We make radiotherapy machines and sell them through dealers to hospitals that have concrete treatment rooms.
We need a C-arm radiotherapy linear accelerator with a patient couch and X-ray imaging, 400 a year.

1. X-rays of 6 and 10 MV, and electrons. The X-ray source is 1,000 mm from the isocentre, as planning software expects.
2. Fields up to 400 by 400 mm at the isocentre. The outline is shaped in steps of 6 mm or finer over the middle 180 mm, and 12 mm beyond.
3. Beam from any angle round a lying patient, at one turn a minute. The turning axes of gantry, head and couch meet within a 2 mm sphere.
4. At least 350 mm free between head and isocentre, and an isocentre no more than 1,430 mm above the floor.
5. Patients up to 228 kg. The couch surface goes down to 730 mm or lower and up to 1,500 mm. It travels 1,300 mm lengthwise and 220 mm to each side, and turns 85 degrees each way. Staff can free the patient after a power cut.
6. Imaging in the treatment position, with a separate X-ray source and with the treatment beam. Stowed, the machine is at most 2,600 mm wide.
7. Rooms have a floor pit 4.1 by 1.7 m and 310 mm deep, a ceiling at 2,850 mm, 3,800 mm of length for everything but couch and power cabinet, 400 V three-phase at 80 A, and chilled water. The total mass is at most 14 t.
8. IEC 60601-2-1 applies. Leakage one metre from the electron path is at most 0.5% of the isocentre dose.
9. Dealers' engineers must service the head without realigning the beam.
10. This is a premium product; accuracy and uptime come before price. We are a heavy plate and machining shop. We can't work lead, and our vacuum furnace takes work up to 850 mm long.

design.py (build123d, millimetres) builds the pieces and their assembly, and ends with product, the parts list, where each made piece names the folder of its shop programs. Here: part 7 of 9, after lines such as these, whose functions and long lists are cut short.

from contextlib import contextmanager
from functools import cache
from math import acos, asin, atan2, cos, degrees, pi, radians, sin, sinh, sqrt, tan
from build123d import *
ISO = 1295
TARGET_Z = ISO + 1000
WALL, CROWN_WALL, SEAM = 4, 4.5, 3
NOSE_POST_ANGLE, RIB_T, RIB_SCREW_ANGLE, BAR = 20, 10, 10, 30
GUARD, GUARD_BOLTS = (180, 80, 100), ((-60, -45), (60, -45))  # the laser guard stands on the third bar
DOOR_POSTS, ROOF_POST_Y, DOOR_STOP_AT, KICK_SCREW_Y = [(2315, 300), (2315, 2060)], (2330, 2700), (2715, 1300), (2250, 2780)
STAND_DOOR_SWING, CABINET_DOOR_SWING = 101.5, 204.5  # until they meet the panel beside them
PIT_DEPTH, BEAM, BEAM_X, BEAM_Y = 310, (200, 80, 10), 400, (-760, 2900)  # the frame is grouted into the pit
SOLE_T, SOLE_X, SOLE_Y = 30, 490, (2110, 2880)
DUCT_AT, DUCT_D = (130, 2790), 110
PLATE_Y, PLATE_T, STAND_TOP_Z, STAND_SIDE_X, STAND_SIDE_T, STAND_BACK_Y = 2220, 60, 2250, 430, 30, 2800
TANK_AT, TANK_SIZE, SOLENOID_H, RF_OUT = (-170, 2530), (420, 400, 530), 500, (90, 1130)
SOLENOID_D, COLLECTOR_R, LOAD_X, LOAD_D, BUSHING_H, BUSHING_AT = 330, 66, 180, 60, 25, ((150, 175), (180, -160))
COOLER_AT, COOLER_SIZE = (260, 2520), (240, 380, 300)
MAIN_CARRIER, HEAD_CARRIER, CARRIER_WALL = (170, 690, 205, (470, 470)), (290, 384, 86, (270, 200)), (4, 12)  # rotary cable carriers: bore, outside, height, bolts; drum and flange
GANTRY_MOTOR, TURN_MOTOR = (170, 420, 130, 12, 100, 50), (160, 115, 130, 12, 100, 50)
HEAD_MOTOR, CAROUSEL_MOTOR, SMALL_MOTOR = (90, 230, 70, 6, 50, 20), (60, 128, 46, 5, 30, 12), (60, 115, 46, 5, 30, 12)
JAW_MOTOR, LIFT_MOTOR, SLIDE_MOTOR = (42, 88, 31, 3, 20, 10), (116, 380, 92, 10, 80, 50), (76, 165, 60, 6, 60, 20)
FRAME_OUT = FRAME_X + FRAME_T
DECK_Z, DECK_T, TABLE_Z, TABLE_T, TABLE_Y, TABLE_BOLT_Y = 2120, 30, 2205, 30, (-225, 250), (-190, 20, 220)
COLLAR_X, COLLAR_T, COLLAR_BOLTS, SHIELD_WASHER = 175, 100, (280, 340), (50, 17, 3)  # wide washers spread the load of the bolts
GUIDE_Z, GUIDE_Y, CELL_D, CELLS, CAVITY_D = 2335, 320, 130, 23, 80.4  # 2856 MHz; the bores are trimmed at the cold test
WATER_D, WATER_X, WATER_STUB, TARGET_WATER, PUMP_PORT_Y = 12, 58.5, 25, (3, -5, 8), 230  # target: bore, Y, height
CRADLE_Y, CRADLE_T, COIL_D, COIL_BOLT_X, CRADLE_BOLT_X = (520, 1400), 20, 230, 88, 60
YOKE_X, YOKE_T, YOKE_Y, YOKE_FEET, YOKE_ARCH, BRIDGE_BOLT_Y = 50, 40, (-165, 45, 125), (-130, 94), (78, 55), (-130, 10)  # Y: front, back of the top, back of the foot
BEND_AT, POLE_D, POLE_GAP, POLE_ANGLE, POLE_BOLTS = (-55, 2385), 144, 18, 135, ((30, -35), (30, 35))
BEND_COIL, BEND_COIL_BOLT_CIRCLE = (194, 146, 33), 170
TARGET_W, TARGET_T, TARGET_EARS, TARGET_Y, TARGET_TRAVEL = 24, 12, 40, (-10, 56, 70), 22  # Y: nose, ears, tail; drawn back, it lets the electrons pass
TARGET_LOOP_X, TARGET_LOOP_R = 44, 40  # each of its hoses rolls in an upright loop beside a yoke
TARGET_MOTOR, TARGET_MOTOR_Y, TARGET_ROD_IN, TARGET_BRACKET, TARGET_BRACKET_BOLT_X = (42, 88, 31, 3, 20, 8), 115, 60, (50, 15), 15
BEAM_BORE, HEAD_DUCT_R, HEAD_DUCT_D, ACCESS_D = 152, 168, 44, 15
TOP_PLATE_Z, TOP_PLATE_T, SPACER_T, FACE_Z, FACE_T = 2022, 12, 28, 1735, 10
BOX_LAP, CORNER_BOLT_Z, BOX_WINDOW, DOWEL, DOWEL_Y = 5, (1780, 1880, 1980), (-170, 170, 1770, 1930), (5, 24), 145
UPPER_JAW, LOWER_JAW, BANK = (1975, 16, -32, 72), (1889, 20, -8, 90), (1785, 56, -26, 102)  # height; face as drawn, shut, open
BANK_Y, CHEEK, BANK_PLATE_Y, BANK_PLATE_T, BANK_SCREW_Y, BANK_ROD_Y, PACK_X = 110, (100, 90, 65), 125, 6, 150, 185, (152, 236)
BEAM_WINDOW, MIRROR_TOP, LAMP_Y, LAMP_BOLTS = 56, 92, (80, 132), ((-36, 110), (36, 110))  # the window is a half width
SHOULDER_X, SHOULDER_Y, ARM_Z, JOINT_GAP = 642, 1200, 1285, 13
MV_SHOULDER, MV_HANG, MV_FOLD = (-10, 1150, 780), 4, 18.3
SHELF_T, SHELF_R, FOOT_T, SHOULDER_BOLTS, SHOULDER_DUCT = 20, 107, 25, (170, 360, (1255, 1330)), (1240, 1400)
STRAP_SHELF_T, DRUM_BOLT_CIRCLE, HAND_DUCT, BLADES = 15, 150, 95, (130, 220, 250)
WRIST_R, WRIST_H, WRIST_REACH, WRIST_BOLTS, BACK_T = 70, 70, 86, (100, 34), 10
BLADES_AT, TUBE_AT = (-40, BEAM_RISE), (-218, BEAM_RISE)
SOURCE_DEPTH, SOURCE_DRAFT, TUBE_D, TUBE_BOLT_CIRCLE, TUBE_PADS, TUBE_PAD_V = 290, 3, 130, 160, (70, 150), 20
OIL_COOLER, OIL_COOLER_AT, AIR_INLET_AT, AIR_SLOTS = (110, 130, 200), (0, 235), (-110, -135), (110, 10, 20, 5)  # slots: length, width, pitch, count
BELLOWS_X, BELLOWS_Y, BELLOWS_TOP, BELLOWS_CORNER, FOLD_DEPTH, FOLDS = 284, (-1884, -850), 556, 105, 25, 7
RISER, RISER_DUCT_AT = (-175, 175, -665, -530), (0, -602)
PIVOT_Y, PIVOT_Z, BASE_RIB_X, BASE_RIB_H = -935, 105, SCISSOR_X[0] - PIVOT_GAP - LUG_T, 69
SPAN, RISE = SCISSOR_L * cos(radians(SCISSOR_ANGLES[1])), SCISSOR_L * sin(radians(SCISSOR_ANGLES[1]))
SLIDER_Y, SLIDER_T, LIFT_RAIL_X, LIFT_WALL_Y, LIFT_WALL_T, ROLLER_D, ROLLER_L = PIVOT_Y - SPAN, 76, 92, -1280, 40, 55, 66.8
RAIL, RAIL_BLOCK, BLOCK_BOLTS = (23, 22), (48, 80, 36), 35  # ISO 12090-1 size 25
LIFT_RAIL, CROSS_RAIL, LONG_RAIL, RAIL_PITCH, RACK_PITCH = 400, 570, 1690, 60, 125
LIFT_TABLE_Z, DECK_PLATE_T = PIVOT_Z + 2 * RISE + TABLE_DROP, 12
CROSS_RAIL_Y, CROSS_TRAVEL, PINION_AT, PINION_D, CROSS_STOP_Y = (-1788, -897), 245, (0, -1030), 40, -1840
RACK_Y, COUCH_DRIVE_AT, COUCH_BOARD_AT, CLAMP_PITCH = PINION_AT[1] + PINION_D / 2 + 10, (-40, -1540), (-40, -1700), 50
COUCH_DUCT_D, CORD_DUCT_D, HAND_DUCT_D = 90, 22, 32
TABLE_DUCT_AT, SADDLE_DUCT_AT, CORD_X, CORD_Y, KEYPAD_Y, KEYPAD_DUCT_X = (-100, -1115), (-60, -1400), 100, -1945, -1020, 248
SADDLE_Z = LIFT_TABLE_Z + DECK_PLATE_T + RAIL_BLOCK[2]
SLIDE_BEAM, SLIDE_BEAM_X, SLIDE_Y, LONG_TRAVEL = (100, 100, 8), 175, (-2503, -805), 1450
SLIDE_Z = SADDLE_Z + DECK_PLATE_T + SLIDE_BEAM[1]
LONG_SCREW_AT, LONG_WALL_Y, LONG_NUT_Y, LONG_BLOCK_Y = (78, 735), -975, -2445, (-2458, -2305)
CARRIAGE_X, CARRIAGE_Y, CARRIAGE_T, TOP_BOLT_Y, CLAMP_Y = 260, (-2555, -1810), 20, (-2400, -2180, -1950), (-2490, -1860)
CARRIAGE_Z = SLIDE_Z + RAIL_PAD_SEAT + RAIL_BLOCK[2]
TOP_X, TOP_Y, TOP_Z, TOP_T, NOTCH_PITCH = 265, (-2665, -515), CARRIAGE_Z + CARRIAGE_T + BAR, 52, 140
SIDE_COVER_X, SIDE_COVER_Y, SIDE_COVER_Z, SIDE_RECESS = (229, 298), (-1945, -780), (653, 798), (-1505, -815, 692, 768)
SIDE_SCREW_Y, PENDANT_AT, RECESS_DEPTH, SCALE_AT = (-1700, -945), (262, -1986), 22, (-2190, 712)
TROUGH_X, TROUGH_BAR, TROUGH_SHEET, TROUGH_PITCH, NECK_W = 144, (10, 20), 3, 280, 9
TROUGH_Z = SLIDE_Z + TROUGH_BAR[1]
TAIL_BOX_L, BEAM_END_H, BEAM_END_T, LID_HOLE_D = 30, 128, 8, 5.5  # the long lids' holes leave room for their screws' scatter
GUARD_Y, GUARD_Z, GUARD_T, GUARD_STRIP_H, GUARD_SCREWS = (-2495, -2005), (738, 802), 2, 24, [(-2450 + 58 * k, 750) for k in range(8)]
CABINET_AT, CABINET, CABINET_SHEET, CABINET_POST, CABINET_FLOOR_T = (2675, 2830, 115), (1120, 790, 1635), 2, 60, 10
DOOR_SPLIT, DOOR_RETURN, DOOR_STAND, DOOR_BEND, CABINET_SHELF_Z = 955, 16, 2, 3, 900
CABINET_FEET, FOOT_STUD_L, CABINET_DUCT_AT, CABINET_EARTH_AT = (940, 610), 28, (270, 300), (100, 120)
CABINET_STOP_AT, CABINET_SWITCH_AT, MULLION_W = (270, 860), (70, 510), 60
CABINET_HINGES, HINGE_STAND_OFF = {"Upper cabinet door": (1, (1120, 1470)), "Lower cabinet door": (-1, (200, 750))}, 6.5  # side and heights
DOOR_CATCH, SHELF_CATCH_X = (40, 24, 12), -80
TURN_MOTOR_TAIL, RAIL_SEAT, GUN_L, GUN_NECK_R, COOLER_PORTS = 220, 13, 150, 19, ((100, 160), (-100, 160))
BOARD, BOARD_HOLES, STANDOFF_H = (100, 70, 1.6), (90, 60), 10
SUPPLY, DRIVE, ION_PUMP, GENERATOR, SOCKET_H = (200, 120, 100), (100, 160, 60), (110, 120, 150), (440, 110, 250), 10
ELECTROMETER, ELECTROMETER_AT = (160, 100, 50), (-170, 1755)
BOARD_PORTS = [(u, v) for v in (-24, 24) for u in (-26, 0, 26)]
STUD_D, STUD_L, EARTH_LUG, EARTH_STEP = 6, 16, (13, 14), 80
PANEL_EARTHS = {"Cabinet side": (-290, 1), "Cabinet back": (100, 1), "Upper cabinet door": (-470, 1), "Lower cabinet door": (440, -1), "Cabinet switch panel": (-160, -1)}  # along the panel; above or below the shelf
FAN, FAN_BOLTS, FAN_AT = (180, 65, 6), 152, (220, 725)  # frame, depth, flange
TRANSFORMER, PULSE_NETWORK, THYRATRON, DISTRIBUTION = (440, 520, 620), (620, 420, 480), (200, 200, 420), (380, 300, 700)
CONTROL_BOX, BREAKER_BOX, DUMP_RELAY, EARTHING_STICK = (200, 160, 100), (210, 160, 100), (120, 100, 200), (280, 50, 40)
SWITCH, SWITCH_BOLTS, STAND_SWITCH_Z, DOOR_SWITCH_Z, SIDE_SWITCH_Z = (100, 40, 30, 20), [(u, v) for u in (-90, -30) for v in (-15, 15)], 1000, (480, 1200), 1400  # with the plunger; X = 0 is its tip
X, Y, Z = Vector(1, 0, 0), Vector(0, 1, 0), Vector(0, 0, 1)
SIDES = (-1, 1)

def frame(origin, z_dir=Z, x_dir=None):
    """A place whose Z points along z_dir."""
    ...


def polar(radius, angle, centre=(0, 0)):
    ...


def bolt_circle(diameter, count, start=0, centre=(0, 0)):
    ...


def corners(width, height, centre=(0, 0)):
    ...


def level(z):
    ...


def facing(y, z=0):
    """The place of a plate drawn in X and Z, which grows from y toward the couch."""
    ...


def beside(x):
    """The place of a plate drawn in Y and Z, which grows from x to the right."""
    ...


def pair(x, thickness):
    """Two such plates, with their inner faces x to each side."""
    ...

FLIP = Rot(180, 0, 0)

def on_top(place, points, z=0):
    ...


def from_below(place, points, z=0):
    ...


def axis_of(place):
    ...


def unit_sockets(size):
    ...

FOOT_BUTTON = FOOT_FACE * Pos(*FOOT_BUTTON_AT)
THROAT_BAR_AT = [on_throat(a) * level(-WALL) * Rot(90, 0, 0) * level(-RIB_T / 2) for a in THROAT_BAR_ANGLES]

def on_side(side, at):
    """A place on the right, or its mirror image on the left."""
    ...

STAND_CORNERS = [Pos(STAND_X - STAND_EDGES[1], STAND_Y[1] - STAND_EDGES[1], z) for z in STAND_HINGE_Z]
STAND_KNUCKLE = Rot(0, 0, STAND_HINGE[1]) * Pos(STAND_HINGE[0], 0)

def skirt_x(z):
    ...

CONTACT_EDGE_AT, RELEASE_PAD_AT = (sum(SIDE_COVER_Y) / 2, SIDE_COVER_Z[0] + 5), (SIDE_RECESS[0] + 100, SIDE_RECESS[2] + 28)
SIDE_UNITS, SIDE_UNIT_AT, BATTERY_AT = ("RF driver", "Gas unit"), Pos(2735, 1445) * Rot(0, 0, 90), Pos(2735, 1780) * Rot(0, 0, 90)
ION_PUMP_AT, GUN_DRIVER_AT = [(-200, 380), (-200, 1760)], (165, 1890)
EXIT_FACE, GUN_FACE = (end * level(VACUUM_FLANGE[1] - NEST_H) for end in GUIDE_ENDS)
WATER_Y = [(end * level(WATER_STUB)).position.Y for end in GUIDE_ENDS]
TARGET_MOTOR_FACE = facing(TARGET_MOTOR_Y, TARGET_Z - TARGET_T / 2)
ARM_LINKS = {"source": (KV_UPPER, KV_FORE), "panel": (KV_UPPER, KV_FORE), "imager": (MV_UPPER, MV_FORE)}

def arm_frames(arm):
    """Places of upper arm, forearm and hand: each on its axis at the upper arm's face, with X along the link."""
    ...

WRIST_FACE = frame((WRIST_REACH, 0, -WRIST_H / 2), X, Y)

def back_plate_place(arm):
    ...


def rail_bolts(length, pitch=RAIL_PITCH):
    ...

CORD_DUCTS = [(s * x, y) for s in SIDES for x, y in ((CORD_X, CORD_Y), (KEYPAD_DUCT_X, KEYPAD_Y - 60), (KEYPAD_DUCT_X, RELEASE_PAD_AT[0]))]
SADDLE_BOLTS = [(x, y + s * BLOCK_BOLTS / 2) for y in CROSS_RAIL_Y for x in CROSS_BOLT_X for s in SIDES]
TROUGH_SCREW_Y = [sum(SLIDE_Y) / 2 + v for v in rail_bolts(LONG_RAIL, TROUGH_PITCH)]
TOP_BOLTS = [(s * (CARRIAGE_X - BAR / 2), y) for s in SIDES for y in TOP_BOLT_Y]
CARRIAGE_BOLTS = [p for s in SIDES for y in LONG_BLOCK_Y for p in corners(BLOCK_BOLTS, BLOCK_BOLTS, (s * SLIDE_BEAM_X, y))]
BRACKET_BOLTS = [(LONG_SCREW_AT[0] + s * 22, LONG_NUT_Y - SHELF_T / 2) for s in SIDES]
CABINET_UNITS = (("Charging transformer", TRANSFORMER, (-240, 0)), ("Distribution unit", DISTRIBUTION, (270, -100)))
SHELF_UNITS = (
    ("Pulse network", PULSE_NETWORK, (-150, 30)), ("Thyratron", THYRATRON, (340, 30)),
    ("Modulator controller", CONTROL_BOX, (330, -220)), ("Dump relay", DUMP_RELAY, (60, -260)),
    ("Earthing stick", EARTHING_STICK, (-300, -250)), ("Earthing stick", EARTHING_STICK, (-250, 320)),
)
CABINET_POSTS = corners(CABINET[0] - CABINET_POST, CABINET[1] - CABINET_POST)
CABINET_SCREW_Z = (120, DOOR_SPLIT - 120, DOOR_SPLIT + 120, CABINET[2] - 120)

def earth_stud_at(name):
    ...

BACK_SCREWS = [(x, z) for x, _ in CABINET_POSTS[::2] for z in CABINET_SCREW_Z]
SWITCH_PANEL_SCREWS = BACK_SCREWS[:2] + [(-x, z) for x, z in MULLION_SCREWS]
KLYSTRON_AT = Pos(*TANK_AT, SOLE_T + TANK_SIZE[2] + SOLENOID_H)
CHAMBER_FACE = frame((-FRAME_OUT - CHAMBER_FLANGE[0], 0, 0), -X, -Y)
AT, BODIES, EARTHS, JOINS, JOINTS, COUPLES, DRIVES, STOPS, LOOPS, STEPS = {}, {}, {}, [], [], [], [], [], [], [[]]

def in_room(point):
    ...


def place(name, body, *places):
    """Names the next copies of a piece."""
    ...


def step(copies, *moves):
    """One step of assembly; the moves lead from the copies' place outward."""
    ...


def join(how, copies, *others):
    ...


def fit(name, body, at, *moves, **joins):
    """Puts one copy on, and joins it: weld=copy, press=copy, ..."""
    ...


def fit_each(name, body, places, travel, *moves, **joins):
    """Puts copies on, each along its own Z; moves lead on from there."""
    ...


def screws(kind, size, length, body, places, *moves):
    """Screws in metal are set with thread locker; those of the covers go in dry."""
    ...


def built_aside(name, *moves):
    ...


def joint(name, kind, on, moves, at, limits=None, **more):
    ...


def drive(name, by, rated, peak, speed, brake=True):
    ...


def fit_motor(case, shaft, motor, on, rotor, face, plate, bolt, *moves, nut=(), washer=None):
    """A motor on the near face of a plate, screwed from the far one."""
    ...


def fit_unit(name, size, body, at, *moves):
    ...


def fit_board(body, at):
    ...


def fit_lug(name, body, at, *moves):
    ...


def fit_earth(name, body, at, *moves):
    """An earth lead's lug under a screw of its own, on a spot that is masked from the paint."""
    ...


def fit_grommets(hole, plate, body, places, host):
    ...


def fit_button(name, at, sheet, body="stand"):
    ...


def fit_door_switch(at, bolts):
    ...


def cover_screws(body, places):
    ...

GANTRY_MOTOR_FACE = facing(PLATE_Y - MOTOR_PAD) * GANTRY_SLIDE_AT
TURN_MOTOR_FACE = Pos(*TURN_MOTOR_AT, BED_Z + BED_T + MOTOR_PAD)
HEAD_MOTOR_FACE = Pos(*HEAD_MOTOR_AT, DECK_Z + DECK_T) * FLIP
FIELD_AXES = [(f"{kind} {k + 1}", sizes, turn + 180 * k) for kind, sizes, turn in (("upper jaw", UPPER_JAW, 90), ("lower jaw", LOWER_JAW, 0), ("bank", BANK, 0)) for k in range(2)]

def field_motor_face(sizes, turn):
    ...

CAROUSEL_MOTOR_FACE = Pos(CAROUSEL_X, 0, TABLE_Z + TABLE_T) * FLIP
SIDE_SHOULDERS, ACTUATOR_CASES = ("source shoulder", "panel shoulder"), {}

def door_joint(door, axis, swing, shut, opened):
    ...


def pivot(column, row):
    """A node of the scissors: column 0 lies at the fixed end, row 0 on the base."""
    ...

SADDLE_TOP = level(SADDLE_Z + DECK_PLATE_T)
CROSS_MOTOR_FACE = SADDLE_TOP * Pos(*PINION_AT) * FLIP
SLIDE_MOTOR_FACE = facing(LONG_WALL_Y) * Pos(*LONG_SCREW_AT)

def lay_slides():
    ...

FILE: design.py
def lay_saddle():
    body, table = "saddle", level(LIFT_TABLE_Z + DECK_PLATE_T)
    for y in CROSS_RAIL_Y:
        at = table * Pos(0, y) * Rot(0, 0, 90)
        step(place("Cross rail", "lift table", at) + place("Cross slide", body, at), Z * 120)
        screws("Cap", 6, 20, "lift table", on_top(at, [(0, v) for v in rail_bolts(CROSS_RAIL)], RAIL_SEAT))
    rack_at = table * Pos(0, RACK_Y) * Rot(0, 0, 90)
    rack = fit("Cross rack", "lift table", rack_at, Z * 50)
    screws("Cap", 6, 20, "lift table", on_top(rack_at, [(0, v) for v in rail_bolts(CROSS_RAIL, RACK_PITCH)], RAIL_SEAT))
    fit("Lift skirt", "lift table", level(BELLOWS_TOP), Z * 150, glue="Bellows-1")
    z = LIFT_TABLE_Z + DECK_PLATE_T / 2
    cover_screws("lift table", [frame((s * (skirt_x(z) + 0.1), y, z), s * X) for s in SIDES for y in SIDE_SCREW_Y])
    steady_at = facing(SLIDE_Y[0] + SHELF_T + 1) * Pos(*LONG_SCREW_AT)
    with built_aside(body, Z * 50):
        plate = fit("Saddle plate", body, level(SADDLE_Z))
        fit("Slide wall", body, SLIDE_MOTOR_FACE, Z * 50, weld=plate)
        sheet = fit("Trough floor", body, SADDLE_TOP * level(-TROUGH_SHEET), Z * 50, weld=plate)
        fit("Trough end", body, SADDLE_TOP * facing(SLIDE_Y[1]), Z * 50, weld=plate)
        tail, ends = facing(SLIDE_Y[0], SLIDE_Z - SLIDE_BEAM[1] / 2), []
        for s in SIDES:
            at = facing(SLIDE_Y[1]) * Pos(s * SLIDE_BEAM_X, SLIDE_Z - SLIDE_BEAM[1] / 2)
            beam = fit("Slide beam", body, at, Z * 120, weld=[plate, sheet])
            fit_each("Beam cap", body, [at * FLIP], 20, weld=beam)
            ends += fit_each("Beam end", body, [tail * Pos(s * SLIDE_BEAM_X, 0)], 20, weld=beam)
            fit("Rail pad", body, frame((s * SLIDE_BEAM_X, sum(SLIDE_Y) / 2, SLIDE_Z), Z, s * X), Z * 50, weld=beam)
        fit("Steady bush", body, steady_at, Y * -40, press=fit("Screw steady", body, steady_at, X * -50, weld=beam))
        tail *= level(BEAM_END_T - 1)
        box = fit("Tail box", body, tail, Y * -20, weld=fit("Tail plate", body, tail * level(-TROUGH_SHEET), Y * -20, weld=ends))
        fit_each("Beam cap", body, [tail * level(TAIL_BOX_L)], 20, weld=box)
        motor = fit_motor("Small motor", "Cross motor shaft", SMALL_MOTOR, body, "couch lateral pinion", CROSS_MOTOR_FACE, DECK_PLATE_T, 20, Z * 150)
        pinion = fit("Cross pinion", "couch lateral pinion", table * Pos(*PINION_AT, RAIL[1]) * FLIP, Z * -30, glue=motor[1])
        for hole, points in ((COUCH_DUCT_D, [SADDLE_DUCT_AT]), (CORD_DUCT_D, CORD_DUCTS)):
            fit_grommets(hole, DECK_PLATE_T, body, on_top(SADDLE_TOP, points), plate)
        stop = screws("Cap", 16, 60, body, [SADDLE_TOP * Pos(0, CROSS_STOP_Y)])
        fit("Large nut", body, Pos(0, CROSS_STOP_Y, SADDLE_Z) * FLIP, Z * -50)
        lay_slides()
    screws("Cap", 6, 20, body, on_top(SADDLE_TOP, SADDLE_BOLTS))
    joint("couch lateral", "slide", "lift table", body, frame((0, CROSS_STOP_Y, SADDLE_Z), X), (-CROSS_TRAVEL, CROSS_TRAVEL))
    joint("couch lateral pinion", "hinge", body, "couch lateral pinion", CROSS_MOTOR_FACE)
    COUPLES.append({"follows": "couch lateral pinion", "drive": "couch lateral", "ratio": -360 / pi / PINION_D, "between": [pinion, rack], "unit": True})
    STOPS.extend({"joint": "couch lateral", "at": s * CROSS_TRAVEL, "between": [stop[0], "Lift table-1"]} for s in SIDES)
    drive("couch lateral", motor, 400, 800, 40)
    fit_unit("Axis servo drive", DRIVE, body, SADDLE_TOP * Pos(*COUCH_DRIVE_AT))
    fit_board(body, SADDLE_TOP * Pos(*COUCH_BOARD_AT))
    lid_at = level(TROUGH_Z)
    for s, name, at in zip(SIDES, ("Wide trough lid", "Narrow trough lid"), pair(SLIDE_BEAM_X + SLIDE_BEAM[0] / 2, GUARD_T)):
        fit("Trough bar", body, Pos(s * TROUGH_X, 0, SLIDE_Z), Z * 50)
        fit(name, body, lid_at, Y * 120, Z * 50)
        screws("Button", 4, 30, body, on_top(lid_at, [(s * TROUGH_X, y) for y in TROUGH_SCREW_Y], TROUGH_SHEET))
        fit("Rail guard", body, at, s * X * 20)
        strip = at * level(s * GUARD_T)
        fit("Guard strip", body, strip, s * X * 20)
        screws("Button", 4, 12, body, on_top(strip, GUARD_SCREWS, GUARD_T) if s > 0 else from_below(strip, GUARD_SCREWS))


def lay_couch_top():
    body = "couch top"
    fit("Carriage plate", body, level(CARRIAGE_Z), Z * 50)
    deck = level(CARRIAGE_Z + CARRIAGE_T)
    screws("Cap", 6, 30, body, on_top(deck, CARRIAGE_BOLTS + BRACKET_BOLTS))
    for s in SIDES:
        fit("Top bearer", body, deck * Pos(s * (CARRIAGE_X - BAR / 2), 0) * (Pos() if s > 0 else level(BAR) * Rot(0, 180, 0)), Z * 50)
        clamps = [frame((s * CARRIAGE_X, y, TOP_Z - BAR / 2), s * X, Y) for y in CLAMP_Y]
        fit_each("Rail clamp", body, clamps, 20)
        fit_each("Accessory rail", body, [frame((s * (CARRIAGE_X + 8), sum(CLAMP_Y) / 2, TOP_Z - BAR / 2), s * X, Y)], 20)
        screws("Sunk", 6, 35, body, [at * Pos(k * CLAMP_PITCH / 2, 0, 18) for at in clamps for k in SIDES])
    fit("Couch top", body, level(TOP_Z), Z * 50)
    screws("Cap", 8, 70, body, from_below(level(CARRIAGE_Z), TOP_BOLTS))
    z0, z1 = SIDE_RECESS[2:]
    for s, hand in zip(SIDES, ("Left", "Right")):
        shell = fit(f"{hand} saddle cover", "saddle", beside(s * SIDE_COVER_X[0]), s * X * 100)
        cover_screws("saddle", [frame((s * SIDE_COVER_X[1], y, SADDLE_Z + DECK_PLATE_T / 2), s * X) for y in SIDE_SCREW_Y])
        fit("Side keypad", "saddle", frame((s * (SIDE_COVER_X[1] - RECESS_DEPTH), KEYPAD_Y, (z0 + z1) / 2), s * X, Y), s * X * 40, glue=shell)
        fit("Release pad", "saddle", frame((s * (SIDE_COVER_X[1] - RECESS_DEPTH), *RELEASE_PAD_AT), s * X, Y), s * X * 40, glue=shell)
        fit("Contact edge", "saddle", frame((s * SIDE_COVER_X[1], *CONTACT_EDGE_AT), s * X, Y), s * X * 40, glue=shell)
        fit("Position scale", "saddle", frame((s * (SLIDE_BEAM_X + SLIDE_BEAM[0] / 2), *SCALE_AT), s * X, Y), s * X * 100, glue=f"Slide beam-{1 + (s > 0)}")
        fit("Pendant", "saddle", SADDLE_TOP * Pos(s * PENDANT_AT[0], PENDANT_AT[1]), Z * 25, s * X * 100, rests="Saddle plate-1")


@contextmanager
def earthed_panel(name, at, inward, body="stand"):
    """A cabinet panel with its earth stud, and the other end of that lead on the shelf; inward leads to the panel's inner face."""
    lead, way = f"{name.lower()} {len(AT.get(name, [])) + 1}", PANEL_EARTHS[name][1]
    seat = at * Pos(*earth_stud_at(name)) * inward
    fit_earth("to " + lead, "stand", seat * Pos(0, -way * EARTH_STEP, EARTH_STEP) * Rot(-90 * way, 0, 0), axis_of(seat) * -200)
    with built_aside(lead, axis_of(seat) * -100):
        copy = fit(name, body, at)
        fit_each("Clinch stud", body, [seat * level(-CABINET_SHEET)], -20, press=copy)
        fit_lug(lead, body, seat)
        fit_each("Small nut", body, [seat * level(1)], 20)
        yield copy


def hang_cabinet_door(name, front, catches):
    """Its hinges lie in the seam beside its folded edge."""
    door, (s, heights) = name.lower(), CABINET_HINGES[name]
    x, y = s * (CABINET[0] / 2 + CABINET_SHEET + HINGE_STAND_OFF), DOOR_RETURN - DOOR_STAND + SEAM / 2 - CABINET[1] / 2
    hinges = [Pos(*CABINET_AT) * frame((x, y, z), s * Z, -Y) for z in heights]
    catch = fit_each("Door catch", "stand", catches, 20)[0]
    screws("Cap", 5, 20, "stand", [at * Pos(-CABINET_POST / 2, 0, DOOR_CATCH[2]) for at in catches])
    with earthed_panel(name, front, level(CABINET_SHEET), door) as sheet:
        for at in hinges:
            halves = place("Cabinet hinge leaf", door, at) + place("Cabinet hinge", "stand", at)
            step(halves, s * X * 30)
            for half, host in zip(halves, (sheet, f"Cabinet post-{2 + s}")):
                join("weld", [half], host)
    door_joint(door, hinges[0], CABINET_DOOR_SWING, [sheet, catch], [halves[0], f"Cabinet side-{1 + (s > 0)}"])

def lay_cabinet():
    body, at = "stand", Pos(*CABINET_AT)
    floor = at * level(CABINET_FLOOR_T)
    with built_aside("modulator", Z * 100):
        base = fit("Cabinet floor", body, at)
        posts = fit_each("Cabinet post", body, on_top(floor, CABINET_POSTS), 50, weld=base)
        shelf = fit("Cabinet shelf", body, at * level(CABINET_SHELF_Z), Z * 800, weld=posts)
        fit("Cabinet roof", body, at * level(CABINET[2]), Z * 50, weld=posts)
        fit("Cabinet mullion", body, at * facing(CABINET_FLOOR_T - CABINET[1] / 2), Y * -50, weld=[base, shelf])
        for units, z, host in ((CABINET_UNITS, 0, base), (SHELF_UNITS, CABINET_SHELF_Z, shelf)):
            fit_grommets(DUCT_D, CABINET_FLOOR_T, body, [floor * Pos(*CABINET_DUCT_AT, z)], host)
            for name, size, centre in units:
                fit_unit(name, size, body, floor * Pos(*centre, z), Z * 5, Y * (-800 if z and centre[1] < PULSE_NETWORK[1] / 2 else 800))
        for z in DOOR_SWITCH_Z:
            fit_door_switch(at * frame((CABINET_POST - CABINET[0] / 2, -CABINET[1] / 2, z), X, -Y), SWITCH_BOLTS[2:])
        fit_door_switch(at * frame((CABINET_POST - CABINET[0] / 2, CABINET[1] / 2, DOOR_SWITCH_Z[1]), X, Y), SWITCH_BOLTS[2:])
        for s in SIDES:
            fit_door_switch(at * frame((s * CABINET[0] / 2, CABINET_POST - CABINET[1] / 2, SIDE_SWITCH_Z), Y, s * X), SWITCH_BOLTS[2:])
        fit_each("Cabinet foot", body, on_top(at, corners(*CABINET_FEET)), -30)
        fit_each("Large nut", body, on_top(floor, corners(*CABINET_FEET)), 30)
        fit_earth("cabinet", body, floor * Pos(*CABINET_EARTH_AT))
        for s in SIDES:
            side = at * frame((s * CABINET[0] / 2, 0, 0), s * X, s * Y)
            with earthed_panel("Cabinet side", side, Rot(0, 180, 0)) as sheet:
                fan = side * Pos(*FAN_AT) * FLIP
                fit_each("Clinch stud", body, on_top(fan, corners(FAN_BOLTS, FAN_BOLTS), -CABINET_SHEET), -20, press=sheet)
                fit_each("Cabinet fan", body, [fan], 20)
                fit_each("Small nut", body, on_top(fan, corners(FAN_BOLTS, FAN_BOLTS), FAN[2]), 80)
            screws("Button", 5, 8, body, on_top(side, [(y, z + 20) for _, y in CABINET_POSTS[:2] for z in CABINET_SCREW_Z[::3]], CABINET_SHEET))
        front, back = (at * frame((0, s * (CABINET[1] / 2 + CABINET_SHEET), 0), -s * Y, s * X) for s in SIDES)
        with earthed_panel("Cabinet back", back, level(CABINET_SHEET)):
            seats = from_below(back, BACK_SCREWS)
        hang_cabinet_door("Upper cabinet door", front, [at * frame((CABINET_POST - CABINET[0] / 2, -CABINET[1] / 2, z + 20), X, -Y) for z in CABINET_SCREW_Z[2:]])
        hang_cabinet_door("Lower cabinet door", front, [floor * frame((SHELF_CATCH_X, -CABINET[1] / 2, CABINET_SHELF_Z), Z, -Y)])
        with earthed_panel("Cabinet switch panel", front, level(CABINET_SHEET)):
            for button, (x, z) in (("Stop button", CABINET_STOP_AT), ("Main switch", CABINET_SWITCH_AT)):
                fit_button(button, front * Pos(-x, z) * FLIP, CABINET_SHEET)
        screws("Button", 5, 8, body, seats + from_below(front, SWITCH_PANEL_SCREWS))


# ======== Cables and hoses ========
SAME, SLACK, CABLES = None, "slack", []
POWER, SIGNAL, HIGH_VOLTAGE, EARTH, WATER, VACUUM, GAS, OIL = "#e07818 rubber", "grey rubber", "#a02020 rubber", "#8ab82a rubber", "#2858a8 rubber", "stainless steel", "copper", "black rubber"


def cable(d, finish, *way):
    """The way lists bodies, each followed by the corners that are tied to it; corners after SLACK hang free."""
    points = []
    for item in way:
        if isinstance(item, str):
            body = item
        else:
            at = Vector([v if v is not SAME else tuple(points[-1][1])[k] for k, v in enumerate(item)])
            points += [(body, at)] * (not points or (at - points[-1][1]).length > 1)
    legs = [b - a for (_, a), (_, b) in zip(points, points[1:])]
    room = [leg.length / (1 if k in (0, len(legs) - 1) else 2) - 0.5 for k, leg in enumerate(legs)]
    through = [(*points[0], legs[0])]
    for k, (body, at) in enumerate(points[1:-1]):
        reach = min(3.6 * d, *room[k:k + 2])
        through += [(body, at + leg.normalized() * s * reach, leg) for s, leg in zip(SIDES, legs[k:k + 2]) if body != SLACK]
    through.append((*points[-1], legs[-1]))
    CABLES.append({"d": d, "finish": finish, "through": [[body, in_room(at), list(leg.normalized())] for body, at, leg in through]})


def to(x=SAME, y=SAME, z=SAME):
    return x, y, z


def out_of(at, length):
    """The first leg of a cable, along Z of a terminal."""
    return at.position, (at * level(length)).position


def into(at, length):
    return out_of(at, length)[::-1]


def socket(name, size, k, copy=0):
    return AT[name][copy] * Pos(*unit_sockets(size)[k], size[2] + SOCKET_H)


def port(board, k):
    return AT["Node board"][("stand", "gantry", "head 1", "head 2", "couch").index(board)] * Pos(*BOARD_PORTS[k], BOARD[2])


def motor_plug(face, motor, way):
    return frame((face * level(-0.91 * motor[1])).position + way * 0.35 * motor[0], way)


def button_plug(name, copy):
    return AT[name][copy] * level(-40) * FLIP


def switch_plug(copy):
    return AT["Door switch"][copy] * frame((-SWITCH[0], 0, SWITCH[2] / 2), -X)


FLOOR_LANES = bolt_circle(48, 3) + [(0, -42), (14, -42), (36, -28)]


def through_floor(k):
    """Down from the cabinet, along the floor conduit and up into the stand."""
    u, v = FLOOR_LANES[k]
    x, y = CABINET_AT[0] + CABINET_DUCT_AT[0] + u, CABINET_AT[1] + CABINET_DUCT_AT[1] + v
    return to(x, y), to(z=-75 - 30 * k), to(x=DUCT_AT[0] + u), to(y=DUCT_AT[1] + v)


TANK_BUSHINGS = on_top(Pos(*TANK_AT, SOLE_T), BUSHING_AT, TANK_SIZE[2] + BUSHING_H)


def wire_cabinet():
    mains = [socket("Distribution unit", DISTRIBUTION, k) for k in range(10)]
    charger = [socket("Charging transformer", TRANSFORMER, k) for k in (5, 9)]
    network = [AT["Pulse network"][0] * Pos(x, 100, PULSE_NETWORK[2]) for x in (-70, 70, 210)]
    x, y = CABINET_AT[0] + CABINET_DUCT_AT[0], CABINET_AT[1] + CABINET_DUCT_AT[1]
    cable(22, POWER, "stand", *out_of(mains[9], 130), *through_floor(0)[:1], to(z=0))
    cable(18, POWER, "stand", *out_of(mains[1], 90), *into(charger[0], 170))
    cable(14, HIGH_VOLTAGE, "stand", *out_of(charger[1], 150), to(x - 35, y), to(z=1620), *into(network[0], 115))
    cable(14, HIGH_VOLTAGE, "stand", *out_of(network[2], 70), *into(socket("Thyratron", THYRATRON, 2), 120))
    cable(24, HIGH_VOLTAGE, "stand", *out_of(network[1], 170), *through_floor(2), to(z=670), *into(TANK_BUSHINGS[0], 85))
    cable(18, POWER, "stand", *out_of(mains[4], 80), *through_floor(1), to(z=1500), to(y=2660), to(z=1600), *into(socket("Breaker box", BREAKER_BOX, 9), 150))
    control = [socket("Modulator controller", CONTROL_BOX, k) for k in range(10)]
    thyratron, dump = ([socket(name, size, k) for k in range(6)] for name, size in (("Thyratron", THYRATRON), ("Dump relay", DUMP_RELAY)))
    cable(8, POWER, "stand", *out_of(mains[6], 100), to(x + 10, y + 42), to(z=1200), to(x=x + 215), to(y=y - 440), *into(control[9], 65))
    cable(8, POWER, "stand", *out_of(mains[7], 115), to(x + 25, y + 30), to(z=1520), *into(thyratron[4], 65))
    cable(12, EARTH, "stand", *out_of(thyratron[3], 90), to(x - 5, y + 20), to(z=940), *into(socket("Charging transformer", TRANSFORMER, 8), 185))
    cable(6, SIGNAL, "stand", *out_of(control[4], 370), *into(thyratron[0], 50))
    cable(6, SIGNAL, "stand", *out_of(control[0], 150), *into(dump[3], 50))
    cable(10, HIGH_VOLTAGE, "stand", *out_of(dump[2], 330), *into(AT["Pulse network"][0] * Pos(210, -100, PULSE_NETWORK[2]), 60))
    cable(9, EARTH, "stand", *out_of(dump[5], 300), *into(thyratron[1], 80))
    cable(6, EARTH, "stand", *out_of(dump[1], 40), to(x=CABINET_AT[0] - 60), *into(AT["Earthing stick"][0] * frame((EARTHING_STICK[0] / 2 - 10, 0, EARTHING_STICK[2]), X), 110))
    cable(6, EARTH, "stand", *out_of(thyratron[5], 40), to(y=y + 70), to(x=x - 100), to(z=1150), to(x=x - 250), *into(AT["Earthing stick"][1] * frame((EARTHING_STICK[0] / 2 - 10, 0, EARTHING_STICK[2]), X), 60))
    lower, upper, back, left, right = (switch_plug(k) for k in range(2, 7))
    cable(5, SIGNAL, "stand", *out_of(back, 25), to(z=1580), to(y=left.position.Y + 60), *into(left, 40))
    cable(5, SIGNAL, "stand", (left * Pos(10, 0)).position, (right * Pos(10, 0)).position)
    cable(5, SIGNAL, "stand", *out_of(right, 60), *into(control[3], 150))
    cable(5, SIGNAL, "stand", *out_of(upper, 25), *into(control[1], 180))
    cable(5, SIGNAL, "stand", *out_of(lower, 25), to(z=985), to(x - 25, y + 35), to(z=1230), to(x=x - 70), to(y=control[2].position.Y), *into(control[2], 95))
    for k, d, plug, end in ((3, 10, 8, [to(z=1520), to(y=2690), to(z=2120), *into(port("stand", 2), 260)]), (4, 6, 7, [to(z=1250), *into(socket("RF driver", SUPPLY, 0), 200)]), (5, 10, 6, [])):
        lane = through_floor(k)
        cable(d, SIGNAL, "stand", *out_of(control[plug], 35 + 15 * k), to(x=x + 200), to(y=y - 100), *(lane if end else [lane[0], to(z=0)]), *end)
    for k, at in ((5, button_plug("Stop button", 2)), (0, button_plug("Main switch", 0))):
        cable(6, SIGNAL, "stand", *out_of(at, 40), to(z=890), *into(mains[k], 55))
    for fan, k in zip(AT["Cabinet fan"], (2, 8)):
        cable(6, POWER, "stand", *out_of(mains[k], 32), *into(fan * level(FAN[1]), 60))
    cable(9, EARTH, "stand", *out_of(mains[3], 50), *into(EARTHS["cabinet"], DISTRIBUTION[2] + 46))
    for k in range(2):  # the building's water, to and from the charging supply
        u, v = polar(38, 60 + 120 * k, (x, y))
        cable(12, WATER, "stand", (AT["Charging transformer"][0] * Pos(120, TRANSFORMER[1] / 2, 160 - 60 * k)).position, to(y=v), to(x=u), to(z=0))
    for lead in EARTHS:
        if lead.startswith("to") and "cabinet" in lead:
            door, end = lead[3:-2], EARTHS[lead[3:]].position
            loop = [*out_of(EARTHS[lead], 3 * EARTH_STEP), door, to(y=end.Y)] if door in BODIES else out_of(EARTHS[lead], EARTH_STEP - EARTH_LUG[1])
            cable(4, EARTH, "stand", *loop, end)


def wound_cable(d, finish, radius, in_stand, in_gantry):
    """A line through the main bearing: it is plugged into both flanges of the cable carrier."""
    cable(d, finish, "stand", *in_stand, to(x=radius), to(z=ISO), to(y=PLATE_Y))
    cable(d, finish, "gantry", (radius, PLATE_Y - MAIN_CARRIER[2], ISO), *in_gantry)


def under_couch(x, depth, back=0):
    """From the stand along the pit, up the turntable's axis and through the riser."""
    return to(DUCT_AT[0] + 3 * x, DUCT_AT[1] + 32 + back), to(z=depth), to(y=1500), to(z=-270), to(y=back), to(x=x), to(z=-120), "turntable", to(z=-11), to(y=-455), to(y=-530, z=-45), to(y=RISER_DUCT_AT[1] - back), to(z=PIVOT_Z)


def up_the_lift(lane):
    """Over the lower torsion tube, under the upper frame's first tube and axle and over its second; then across to the saddle."""
    (y0, z0), (y1, z1), (y2, z2) = pivot(0, 0), pivot(1, 1), pivot(0, 2)
    rising = (to(y=y0 + 230), to(-68 - lane, y0 + 75), "lower inner frame", to(y=y0, z=z0 + 26), to(y=y1, z=z1 + 52))
    back = [to(y=y1 + share * SPAN, z=z1 + share * RISE + lift) for share, lift in ((0.13, 24), (0.33, -20), (0.5, -38), (0.65, 15))]
    crossing = (to(y=TABLE_DUCT_AT[1] + lane), to(z=SADDLE_Z - 18), SLACK, to(x=100 + lane), to(y=SADDLE_DUCT_AT[1] - lane), "saddle", to(x=SADDLE_DUCT_AT[0]), to(z=TROUGH_Z - 8))
    return *rising, "upper outer frame", to(x=60 + lane), *back, to(y=y2 - 30, z=z2 + 5), "lift table", to(x=TABLE_DUCT_AT[0] + 20 + lane), *crossing


def from_door_button(k, rise, loop):
    """Along a stand door to its hinges, where the lead crosses to the frame."""
    s, door = SIDES[k], f"{('left', 'right')[k]} stand door"
    hinge = on_side(s, STAND_CORNERS[0] * STAND_KNUCKLE).position
    along = button_plug("Stop button", k).position, to(x=s * 470), to(y=STAND_BACK_Y + 30, z=DOOR_STOP_AT[1] + rise), to(hinge.X, hinge.Y)
    return door, *along, "stand", to(z=DOOR_STOP_AT[1] + loop), to(s * 395, STAND_BACK_Y)


def wire_stand():
    servo, bus, logic, fuse, driver, gas = ([socket(name, SUPPLY, k) for k in range(6)] for name in ("Mains servo drive", "Motor supply", "Logic supply", "Fuse box", *SIDE_UNITS))
    generator, breaker = [socket("KV generator", GENERATOR, k) for k in range(6)], [socket("Breaker box", BREAKER_BOX, k) for k in range(15)]
    cable(10, POWER, "stand", *out_of(breaker[6], 50), *into(servo[0], 50))
    cable(10, POWER, "stand", *out_of(breaker[5], 40), *into(logic[4], 40))
    cable(10, POWER, "stand", *out_of(breaker[0], 120), *into(bus[5], 120))
    cable(10, POWER, "stand", *out_of(breaker[1], 210), *into(generator[0], 60))
    cable(10, POWER, "stand", *out_of(breaker[7], 240), to(x=310), to(z=900), *into(frame((COOLER_AT[0] + COOLER_SIZE[0] / 2, COOLER_AT[1], 240), X), 38))
    cable(10, POWER, "stand", *out_of(breaker[4], 230), to(z=KLYSTRON_AT.position.Z))
    cable(8, POWER, "stand", *out_of(breaker[3], 260), *into(driver[5], 80))
    cable(8, POWER, "stand", *out_of(breaker[8], 60), to(x=-90), to(z=1200), to(y=2350), *into(TANK_BUSHINGS[1], 500))
    cable(18, POWER, "stand", *out_of(bus[3], 100), *into(fuse[0], 100))
    cable(14, POWER, "stand", *out_of(servo[5], 172), to(z=1400), to(x=330), to(z=860), *into(motor_plug(GANTRY_MOTOR_FACE, GANTRY_MOTOR, Z), 200))
    cable(6, SIGNAL, "stand", *out_of(logic[0], 80), *into(port("stand", 0), 178))
    cable(6, SIGNAL, "stand", *out_of(port("stand", 5), 140), *into(servo[4], 42))
    cable(6, SIGNAL, "stand", *out_of(servo[3], 230), *into(generator[5], 80))
    cable(6, SIGNAL, "stand", *out_of(driver[1], 70), to(z=1110), to(x=TANK_AT[0]), to(y=TANK_AT[1] + 55))
    cable(6, SIGNAL, "stand", *out_of(driver[2], 100), to(z=RF_OUT[1]), to(x=LOAD_X - 20), to(y=TANK_AT[1] + 45))
    cable(6, GAS, "stand", *out_of(gas[0], 70), to(z=RF_OUT[1]), to(x=LOAD_X + 20), to(y=TANK_AT[1] + 45))
    cable(5, SIGNAL, "stand", *out_of(gas[5], 60), *into(driver[3], 60))
    cable(6, SIGNAL, *from_door_button(0, 20, 340), to(y=2600), to(z=2000), *into(port("stand", 3), 300))
    cable(6, SIGNAL, *from_door_button(1, 20, 340), to(y=2620), to(z=2000), *into(port("stand", 3), 320))
    for k, s in enumerate(SIDES):
        cable(5, SIGNAL, *from_door_button(k, -20, -160), to(y=2600), to(z=1100), to(x=s * 490), to(z=STAND_SWITCH_Z - 70), to(y=switch_plug(k).position.Y), to(x=s * 396), *into(switch_plug(k), 20))
    wound_cable(14, POWER, 160, out_of(fuse[2], 70), [to(y=1800), *into(socket("Axis servo drive", DRIVE, 0), 95)])
    wound_cable(10, POWER, -240, [*out_of(breaker[14], 50), to(z=1500)], [to(y=1810), to(z=1950), *into(socket("Magnet supply", SUPPLY, 0), 45)])
    wound_cable(8, SIGNAL, 135, out_of(port("stand", 1), 170), [to(y=1850), to(z=1700), *into(port("gantry", 0), 103)])
    wound_cable(10, POWER, 110, [*out_of(driver[4], 330), to(y=2480)], [to(y=1760), to(z=1600), to(100, 1715), to(z=2310), *into(socket("Gun driver", SUPPLY, 0), 50)])
    cable(7, EARTH, "stand", *out_of(breaker[2], 90), *into(EARTHS["supply"], 186))
    wound_cable(7, EARTH, 245, out_of(EARTHS["to gantry"], 110), [to(y=1880), to(z=1640), *into(EARTHS["gantry"], 71)])
    cable(7, EARTH, "stand", *out_of(EARTHS["to couch"], 400), *under_couch(0, -75, 14), *into(EARTHS["couch"], 46))
    tube_end = source_end(-5, TUBE_AT[0], TUBE_AT[1] - TUBE_D / 2, 130)
    wound_cable(16, HIGH_VOLTAGE, 187, [*out_of(generator[3], 90), to(x=187, z=1720), to(y=2440)], [to(y=SHOULDER_DUCT[0] - 12), *along_arm("source", -5), *tube_end])
    cable(12, POWER, "stand", *out_of(servo[2], 420), *under_couch(10, -100), to(y=LIFT_WALL_Y + LIFT_MOTOR[1]))
    tail = TURN_MOTOR_FACE * frame((0, TURN_MOTOR[0] / 2 + TURN_MOTOR_TAIL, -TURN_MOTOR[1] / 2), Y)
    cable(10, POWER, "stand", *out_of(fuse[1], 400), *under_couch(0, -125)[:3], *into(tail, 200))
    cable(6, SIGNAL, "stand", *out_of(generator[4], 130), to(DUCT_AT[0] + 28, DUCT_AT[1] + 16), to(z=-140), to(y=1500), *into(Pos(20, 0) * tail, 200))
    battery = [socket("Couch battery", SUPPLY, k) for k in range(6)]
    cable(12, POWER, "stand", *out_of(fuse[3], 120), *into(battery[0], 50))
    cable(10, POWER, "stand", *out_of(battery[2], 70), *into(servo[1], 150))
    cable(12, POWER, "stand", *out_of(battery[4], 50), *under_couch(-10, -100), *up_the_lift(0), *into(socket("Axis servo drive", DRIVE, 4, 1), 42))
    cable(8, SIGNAL, "stand", *out_of(port("stand", 4), 300), to(DUCT_AT[0] + 14, DUCT_AT[1] + 18), *under_couch(-21, -88)[1:], *up_the_lift(12), *into(port("couch", 1), 100))


COIL_LEAD_X = YOKE_X - BEND_COIL[2] / 2


def on_magnet(s, way, z, x=COIL_LEAD_X):
    """On the front (-1) or back (1) of a bend coil's rim."""
    return s * x, BEND_AT[0] + way * sqrt(BEND_COIL[0] ** 2 / 4 - (z - BEND_AT[1]) ** 2), z


def coil_to_coil(way, z):
    return on_magnet(1, way, z), to(y=BEND_AT[0] + way * BEND_COIL[0] / 2), to(x=-COIL_LEAD_X), on_magnet(-1, way, z)


def lay_hoses():
    """One water circuit runs through guide, bend magnet, target and focus coil, one through klystron, solenoid and water load."""
    feed, back = ([*out_of(at, 400 - 60 * k), to(y=2420 - 40 * k)] for k, at in enumerate(on_top(AT["Cooling unit"][0], COOLER_PORTS, COOLER_SIZE[2] + 20)))
    wound_cable(20, WATER, 215, feed, [to(y=1700), to(z=GUIDE_Z), to(y=WATER_Y[1] + 70), to(x=WATER_X + 20), to(WATER_X, WATER_Y[1] + 30), to(y=WATER_Y[1])])
    wound_cable(20, WATER, 277, back, [to(y=1590), to(z=1500), to(x=200), to(z=GUIDE_Z), to(y=1300), to(x=COIL_D / 2)])
    cable(14, WATER, "gantry", (-WATER_X, WATER_Y[1], GUIDE_Z), to(y=WATER_Y[1] + 45), to(x=-150), to(y=1300), to(x=-COIL_D / 2))
    _, bore_y, rise = TARGET_WATER
    inlet = TARGET_Z - TARGET_T + rise
    for s in SIDES:
        cable(10, WATER, "gantry", (s * WATER_X, WATER_Y[0], GUIDE_Z), to(y=262), to(s * COIL_LEAD_X, 225), on_magnet(s, 1, GUIDE_Z))
        cable(5, WATER, "gantry", on_magnet(s, 1, inlet + 2 * TARGET_LOOP_R, TARGET_LOOP_X), SLACK, to(y=TARGET_MOTOR_Y), to(z=inlet), "target", to(y=bore_y), to(x=s * TARGET_W / 2))
    cable(10, WATER, "gantry", *coil_to_coil(-1, BEND_AT[1] - 75))
    (x, y), rear = TANK_AT, COOLER_AT[1] + COOLER_SIZE[1] / 2
    cable(16, WATER, "stand", (330, rear, 250), to(y=2870), to(z=1400), to(x=x), to(y=y + COLLECTOR_R))
    cable(16, WATER, "stand", (x - COLLECTOR_R, y, 1300), to(x=-400), to(z=950), to(x=x - SOLENOID_D / 2))
    cable(16, WATER, "stand", (x + SOLENOID_D / 2, y, 940), to(x=LOAD_X - LOAD_D / 2))
    cable(16, WATER, "stand", (LOAD_X + LOAD_D / 2, y, 940), to(x=280), to(y=2850), to(z=250), to(y=rear))
    for u, v, z in ((32, 0, 220), (26, -27, 130)):  # the building's chilled water, in and out
        cable(16, WATER, "stand", (DUCT_AT[0] + u, rear, z), to(y=DUCT_AT[1] + v), to(z=-PIT_DEPTH))
    (x, front), (_, rear) = ION_PUMP_AT
    cable(16, VACUUM, "gantry", (x + ION_PUMP[0] / 2, front, 2250), to(x=0), to(y=PUMP_PORT_Y), to(z=GUIDE_Z - 15))
    cable(16, VACUUM, "gantry", (x + ION_PUMP[0] / 2, rear, 2215), to(x=0), to(z=GUIDE_Z - GUN_NECK_R))


def wire_gantry():
    outlet = [socket("Axis servo drive", DRIVE, k) for k in range(10)]
    low = DECK_Z + DECK_T + 22

    def up_to_deck(x, z):
        return to(z=2020), to(x=x), to(y=1575), to(z=z)

    cable(8, POWER, "gantry", *out_of(outlet[9], 150), *up_to_deck(150, low), to(y=470), *into(motor_plug(HEAD_MOTOR_FACE, HEAD_MOTOR, Y), 60))
    cable(6, POWER, "gantry", *out_of(outlet[8], 170), *up_to_deck(128, 2395), to(y=1420), to(COLLAR_X + 10, 1300), to(y=0), *into(motor_plug(CAROUSEL_MOTOR_FACE, CAROUSEL_MOTOR, X), 39))
    cable(6, POWER, "gantry", *out_of(outlet[8], 185), *up_to_deck(135, low), to(y=290), to(32, 275, TARGET_MOTOR_FACE.position.Z), *into(motor_plug(TARGET_MOTOR_FACE, TARGET_MOTOR, X), 17))
    bend, focus = ([socket("Magnet supply", SUPPLY, k, copy) for k in range(6)] for copy in range(2))
    cable(10, POWER, "gantry", *out_of(bend[3], 45), *into(focus[0], 45))
    cable(5, SIGNAL, "gantry", *out_of(outlet[7], 65), *into(bend[4], 25))
    cable(5, SIGNAL, "gantry", *out_of(bend[5], 30), *into(focus[2], 30))
    cable(12, POWER, "gantry", *out_of(focus[4], 200), to(165, 1575), to(z=GUIDE_Z), to(y=1350), to(x=COIL_D / 2))
    for k, s in enumerate(SIDES):
        lane = [to(x=85), to(z=2205 + 15 * k), to(y=1540), to(125, 1450), to(y=330 - 40 * k), to(s * COIL_LEAD_X, 262), to(z=GUIDE_Z - 25)]
        cable(8, POWER, "gantry", *out_of(bend[1 + k], 165 + 20 * k), *lane, on_magnet(s, 1, GUIDE_Z - 25))
    cable(8, POWER, "gantry", *coil_to_coil(1, BEND_AT[1] + 75))
    cable(12, HIGH_VOLTAGE, "gantry", *out_of(socket("Gun driver", SUPPLY, 2), 75), *into(GUN_FACE * level(GUN_L), 46))
    cable(12, POWER, "gantry", *out_of(outlet[4], 200), to(z=2040), to(-70, 1565), to(z=low + 8), to(-125, 1450), to(y=330), to(0, 270), to(y=HEAD_DUCT_R), to(z=DECK_Z))
    chamber = level(DECK_Z + DECK_T) * CHAMBER_FACE
    meter = [socket("Electrometer", ELECTROMETER, k) for k in range(6)]
    for k, finish in enumerate((SIGNAL, SIGNAL, HIGH_VOLTAGE)):
        cable(5, finish, "gantry", *out_of(meter[k], 640), to(x=-FRAME_OUT - 35), to(y=860, z=2180 + 8 * k), to(y=60), *into(chamber * Pos(10 * k - 10, 0), 30))
    cable(6, SIGNAL, "gantry", *out_of(meter[4], 60), *into(port("gantry", 4), 108))
    cable(6, SIGNAL, "gantry", *out_of(port("gantry", 3), 150), to(z=2060), to(-60, 1718), to(z=2250), to(x=-110), to(z=2360), *into(socket("Ion pump", ION_PUMP, 4, 1), 50))
    cable(6, SIGNAL, "gantry", *out_of(socket("Ion pump", ION_PUMP, 0, 1), 30), *into(socket("Ion pump", ION_PUMP, 2), 30))
    cable(6, SIGNAL, "gantry", *out_of(port("gantry", 5), 500), *into(THROAT_BAR_AT[2] * facing(-GUARD[1], -GUARD[2] / 2), 150))
    for k, s in enumerate(SIDES):
        cable(4, SIGNAL, "gantry", on_side(s, FOOT_BUTTON).position, to(y=MV_SHOULDER[1] + 40), to(z=MV_SHOULDER[2]), to(x=s * 275), to(z=1100), to(y=1480), to(z=1780), to(y=1760), *into(port("gantry", 1 + k), 130))
    for k, arm in enumerate(ARM_LINKS):
        wire_arm(arm, outlet[1 + k], 280 + 20 * k)


def wire_collimator():
    cable(12, POWER, "collimator", (HEAD_DUCT_R, 0, TOP_PLATE_Z + TOP_PLATE_T), to(z=TOP_PLATE_Z - 45), to(x=310), to(y=180), to(180, 310), *into(port("head 1", 0), 75))
    cable(8, POWER, "collimator", *out_of(port("head 1", 2), 75), to(-180, 310), to(-310, 180), to(y=-180), to(-180, -310), *into(port("head 2", 0), 75))
    for (name, sizes, turn), (board, k) in zip(FIELD_AXES, (("head 1", 5), ("head 2", 5), ("head 1", 3), ("head 2", 3), ("head 1", 1), ("head 2", 1))):
        face = field_motor_face(sizes, turn)
        lead = into(motor_plug(face, JAW_MOTOR, Plane(face).x_dir * (-1 if sizes is UPPER_JAW else 1)), 30)
        cable(5, POWER, "collimator", *out_of(port(board, k), 45), *([] if sizes is UPPER_JAW else [(Rot(0, 0, turn) * Pos(245, 250, 1930)).position]), *lead)
        if sizes is BANK:
            s = 1 - 2 * bool(turn)
            cable(8, POWER, "collimator", *out_of(port(board, 4), 40), to(s * 200, s * 284), to(s * 284, s * 200), to(s * 345, s * 20), to(z=1900), SLACK, to(z=BANK[0] + 12), name, to(x=s * (BANK[1] + PACK_X[1])))
    cable(5, SIGNAL, "collimator", *out_of(port("head 2", 2), 55), to(x=250, y=-245), to(x=275, y=-12), to(z=UPPER_JAW[0] + 12), to(x=160), to(z=TOP_PLATE_Z + TOP_PLATE_T))
    cable(5, SIGNAL, "collimator", (0, HEAD_CARRIER[0] / 2, TOP_PLATE_Z + 30), to(y=LAMP_Y[1]))
    cable(4, SIGNAL, "collimator", AT["Code reader"][0].position, to(z=BOX_WINDOW[2] + 10), to(y=300), *into(port("head 1", 2), 58))


def along_arm(arm, side):
    """Through the hollow shafts of shoulder, elbow and wrist."""
    upper, fore, hand = arm_frames(arm)
    up, aside = axis_of(upper), Plane(hand).y_dir * side
    shoulder, elbow, wrist = (at.position + aside for at in (upper, fore, hand))
    if arm == "imager":
        entry = [to(x=180), to(z=1100), to(y=shoulder.Y), shoulder + up * 187]
    else:
        entry = [to(z=SHOULDER_DUCT[1]), to(x=shoulder.X * 0.65), to(x=shoulder.X * 0.83, z=ARM_Z + 166), shoulder + up * 166]
    return [*entry, f"{arm} upper arm", shoulder - up * 155, elbow - up * 155, f"{arm} forearm", elbow + up * 170, wrist + up * 170, f"{arm} hand", wrist - up * (WRIST_H / 2 + HAND_DUCT)]


def source_end(side, u, v, depth):
    back = back_plate_place("source")
    return [(back * Pos(*p)).position for p in ((side, -HAND_DUCT, depth), (u, -HAND_DUCT, depth), (u, v, depth))]


def wire_arm(arm, outlet, reach):
    """48 V and the bus pass from actuator to actuator, and on to what the hand carries."""
    cases = [ACTUATOR_CASES[f"{arm} {axis}"] for axis in ("shoulder", "elbow", "wrist")]
    upper, fore, hand = arm_frames(arm)
    aside, bodies = Plane(hand).y_dir * 8, ["gantry", f"{arm} upper arm", f"{arm} forearm", f"{arm} hand"]
    toward = [Z if arm == "imager" else Vector(-upper.position.X, 0, 0).normalized(), -Plane(upper).x_dir, -Plane(fore).x_dir]
    inlets = [frame((at * level(JOINT_GAP + 0.8 * sizes[2])).position + way * 0.425 * sizes[1], way) for (at, sizes), way in zip(cases, toward)]
    entry = [to(z=1100), to(x=inlets[0].position.X), *into(inlets[0], 257)] if arm == "imager" else [to(z=SHOULDER_DUCT[1] - 6), to(y=SHOULDER_DUCT[0] + 12), to(x=upper.position.X * 0.62), *into(inlets[0], 90)]
    cable(6, POWER, "gantry", *out_of(outlet, reach), *entry)
    for k, (at, sizes) in enumerate(cases):
        top, axis = at * level(JOINT_GAP + sizes[2]), axis_of(at)
        over = [*out_of(Pos(aside.normalized() * 0.39 * sizes[1]) * top, 26), top.position + axis * 26 + aside, bodies[k + 1]]
        if k < 2:
            end = inlets[k + 1].position
            cable(6, POWER, bodies[k], *over, top.position + aside + axis * (end - top.position).dot(axis), end)
        else:
            ends = source_end(8, 8, BLADES_AT[1] - BLADES[1] / 2, 60) if arm == "source" else [(hand * WRIST_FACE * Pos(8, -HAND_DUCT, BACK_T)).position]
            cable(5, POWER, bodies[k], *over, along_arm(arm, 8)[-1], *ends)
    if arm != "source":
        data = socket("Axis servo drive", DRIVE, 5 + (arm == "imager"))
        entry = [to(z=1500), to(y=SHOULDER_DUCT[0] - 12)] if arm == "panel" else [to(z=1200)]
        cable(8, SIGNAL, "gantry", *out_of(data, reach + 60), *entry, *along_arm(arm, -5), (hand * WRIST_FACE * Pos(-5, -HAND_DUCT, BACK_T)).position)

def wire_oil_cooler():
    back, plug = back_plate_place("source"), socket("Oil cooler", OIL_COOLER, 0)
    outlet, bend = (OIL_COOLER_AT[0] - OIL_COOLER[0] / 2, OIL_COOLER_AT[1] - 45), polar(140, 45, TUBE_AT)
    for start, end in ((50, 50), (130, 190)):
        cable(12, OIL, "source hand", *[(back * Pos(*p)).position for p in ((*outlet, start), (bend[0], outlet[1], start), (*bend, end), (*polar(TUBE_D / 2, 45, TUBE_AT), end))])
    cable(5, POWER, "source hand", *out_of(plug, 40), to(z=(back * Pos(0, BLADES_AT[1] + BLADES[1] / 2)).position.Z))
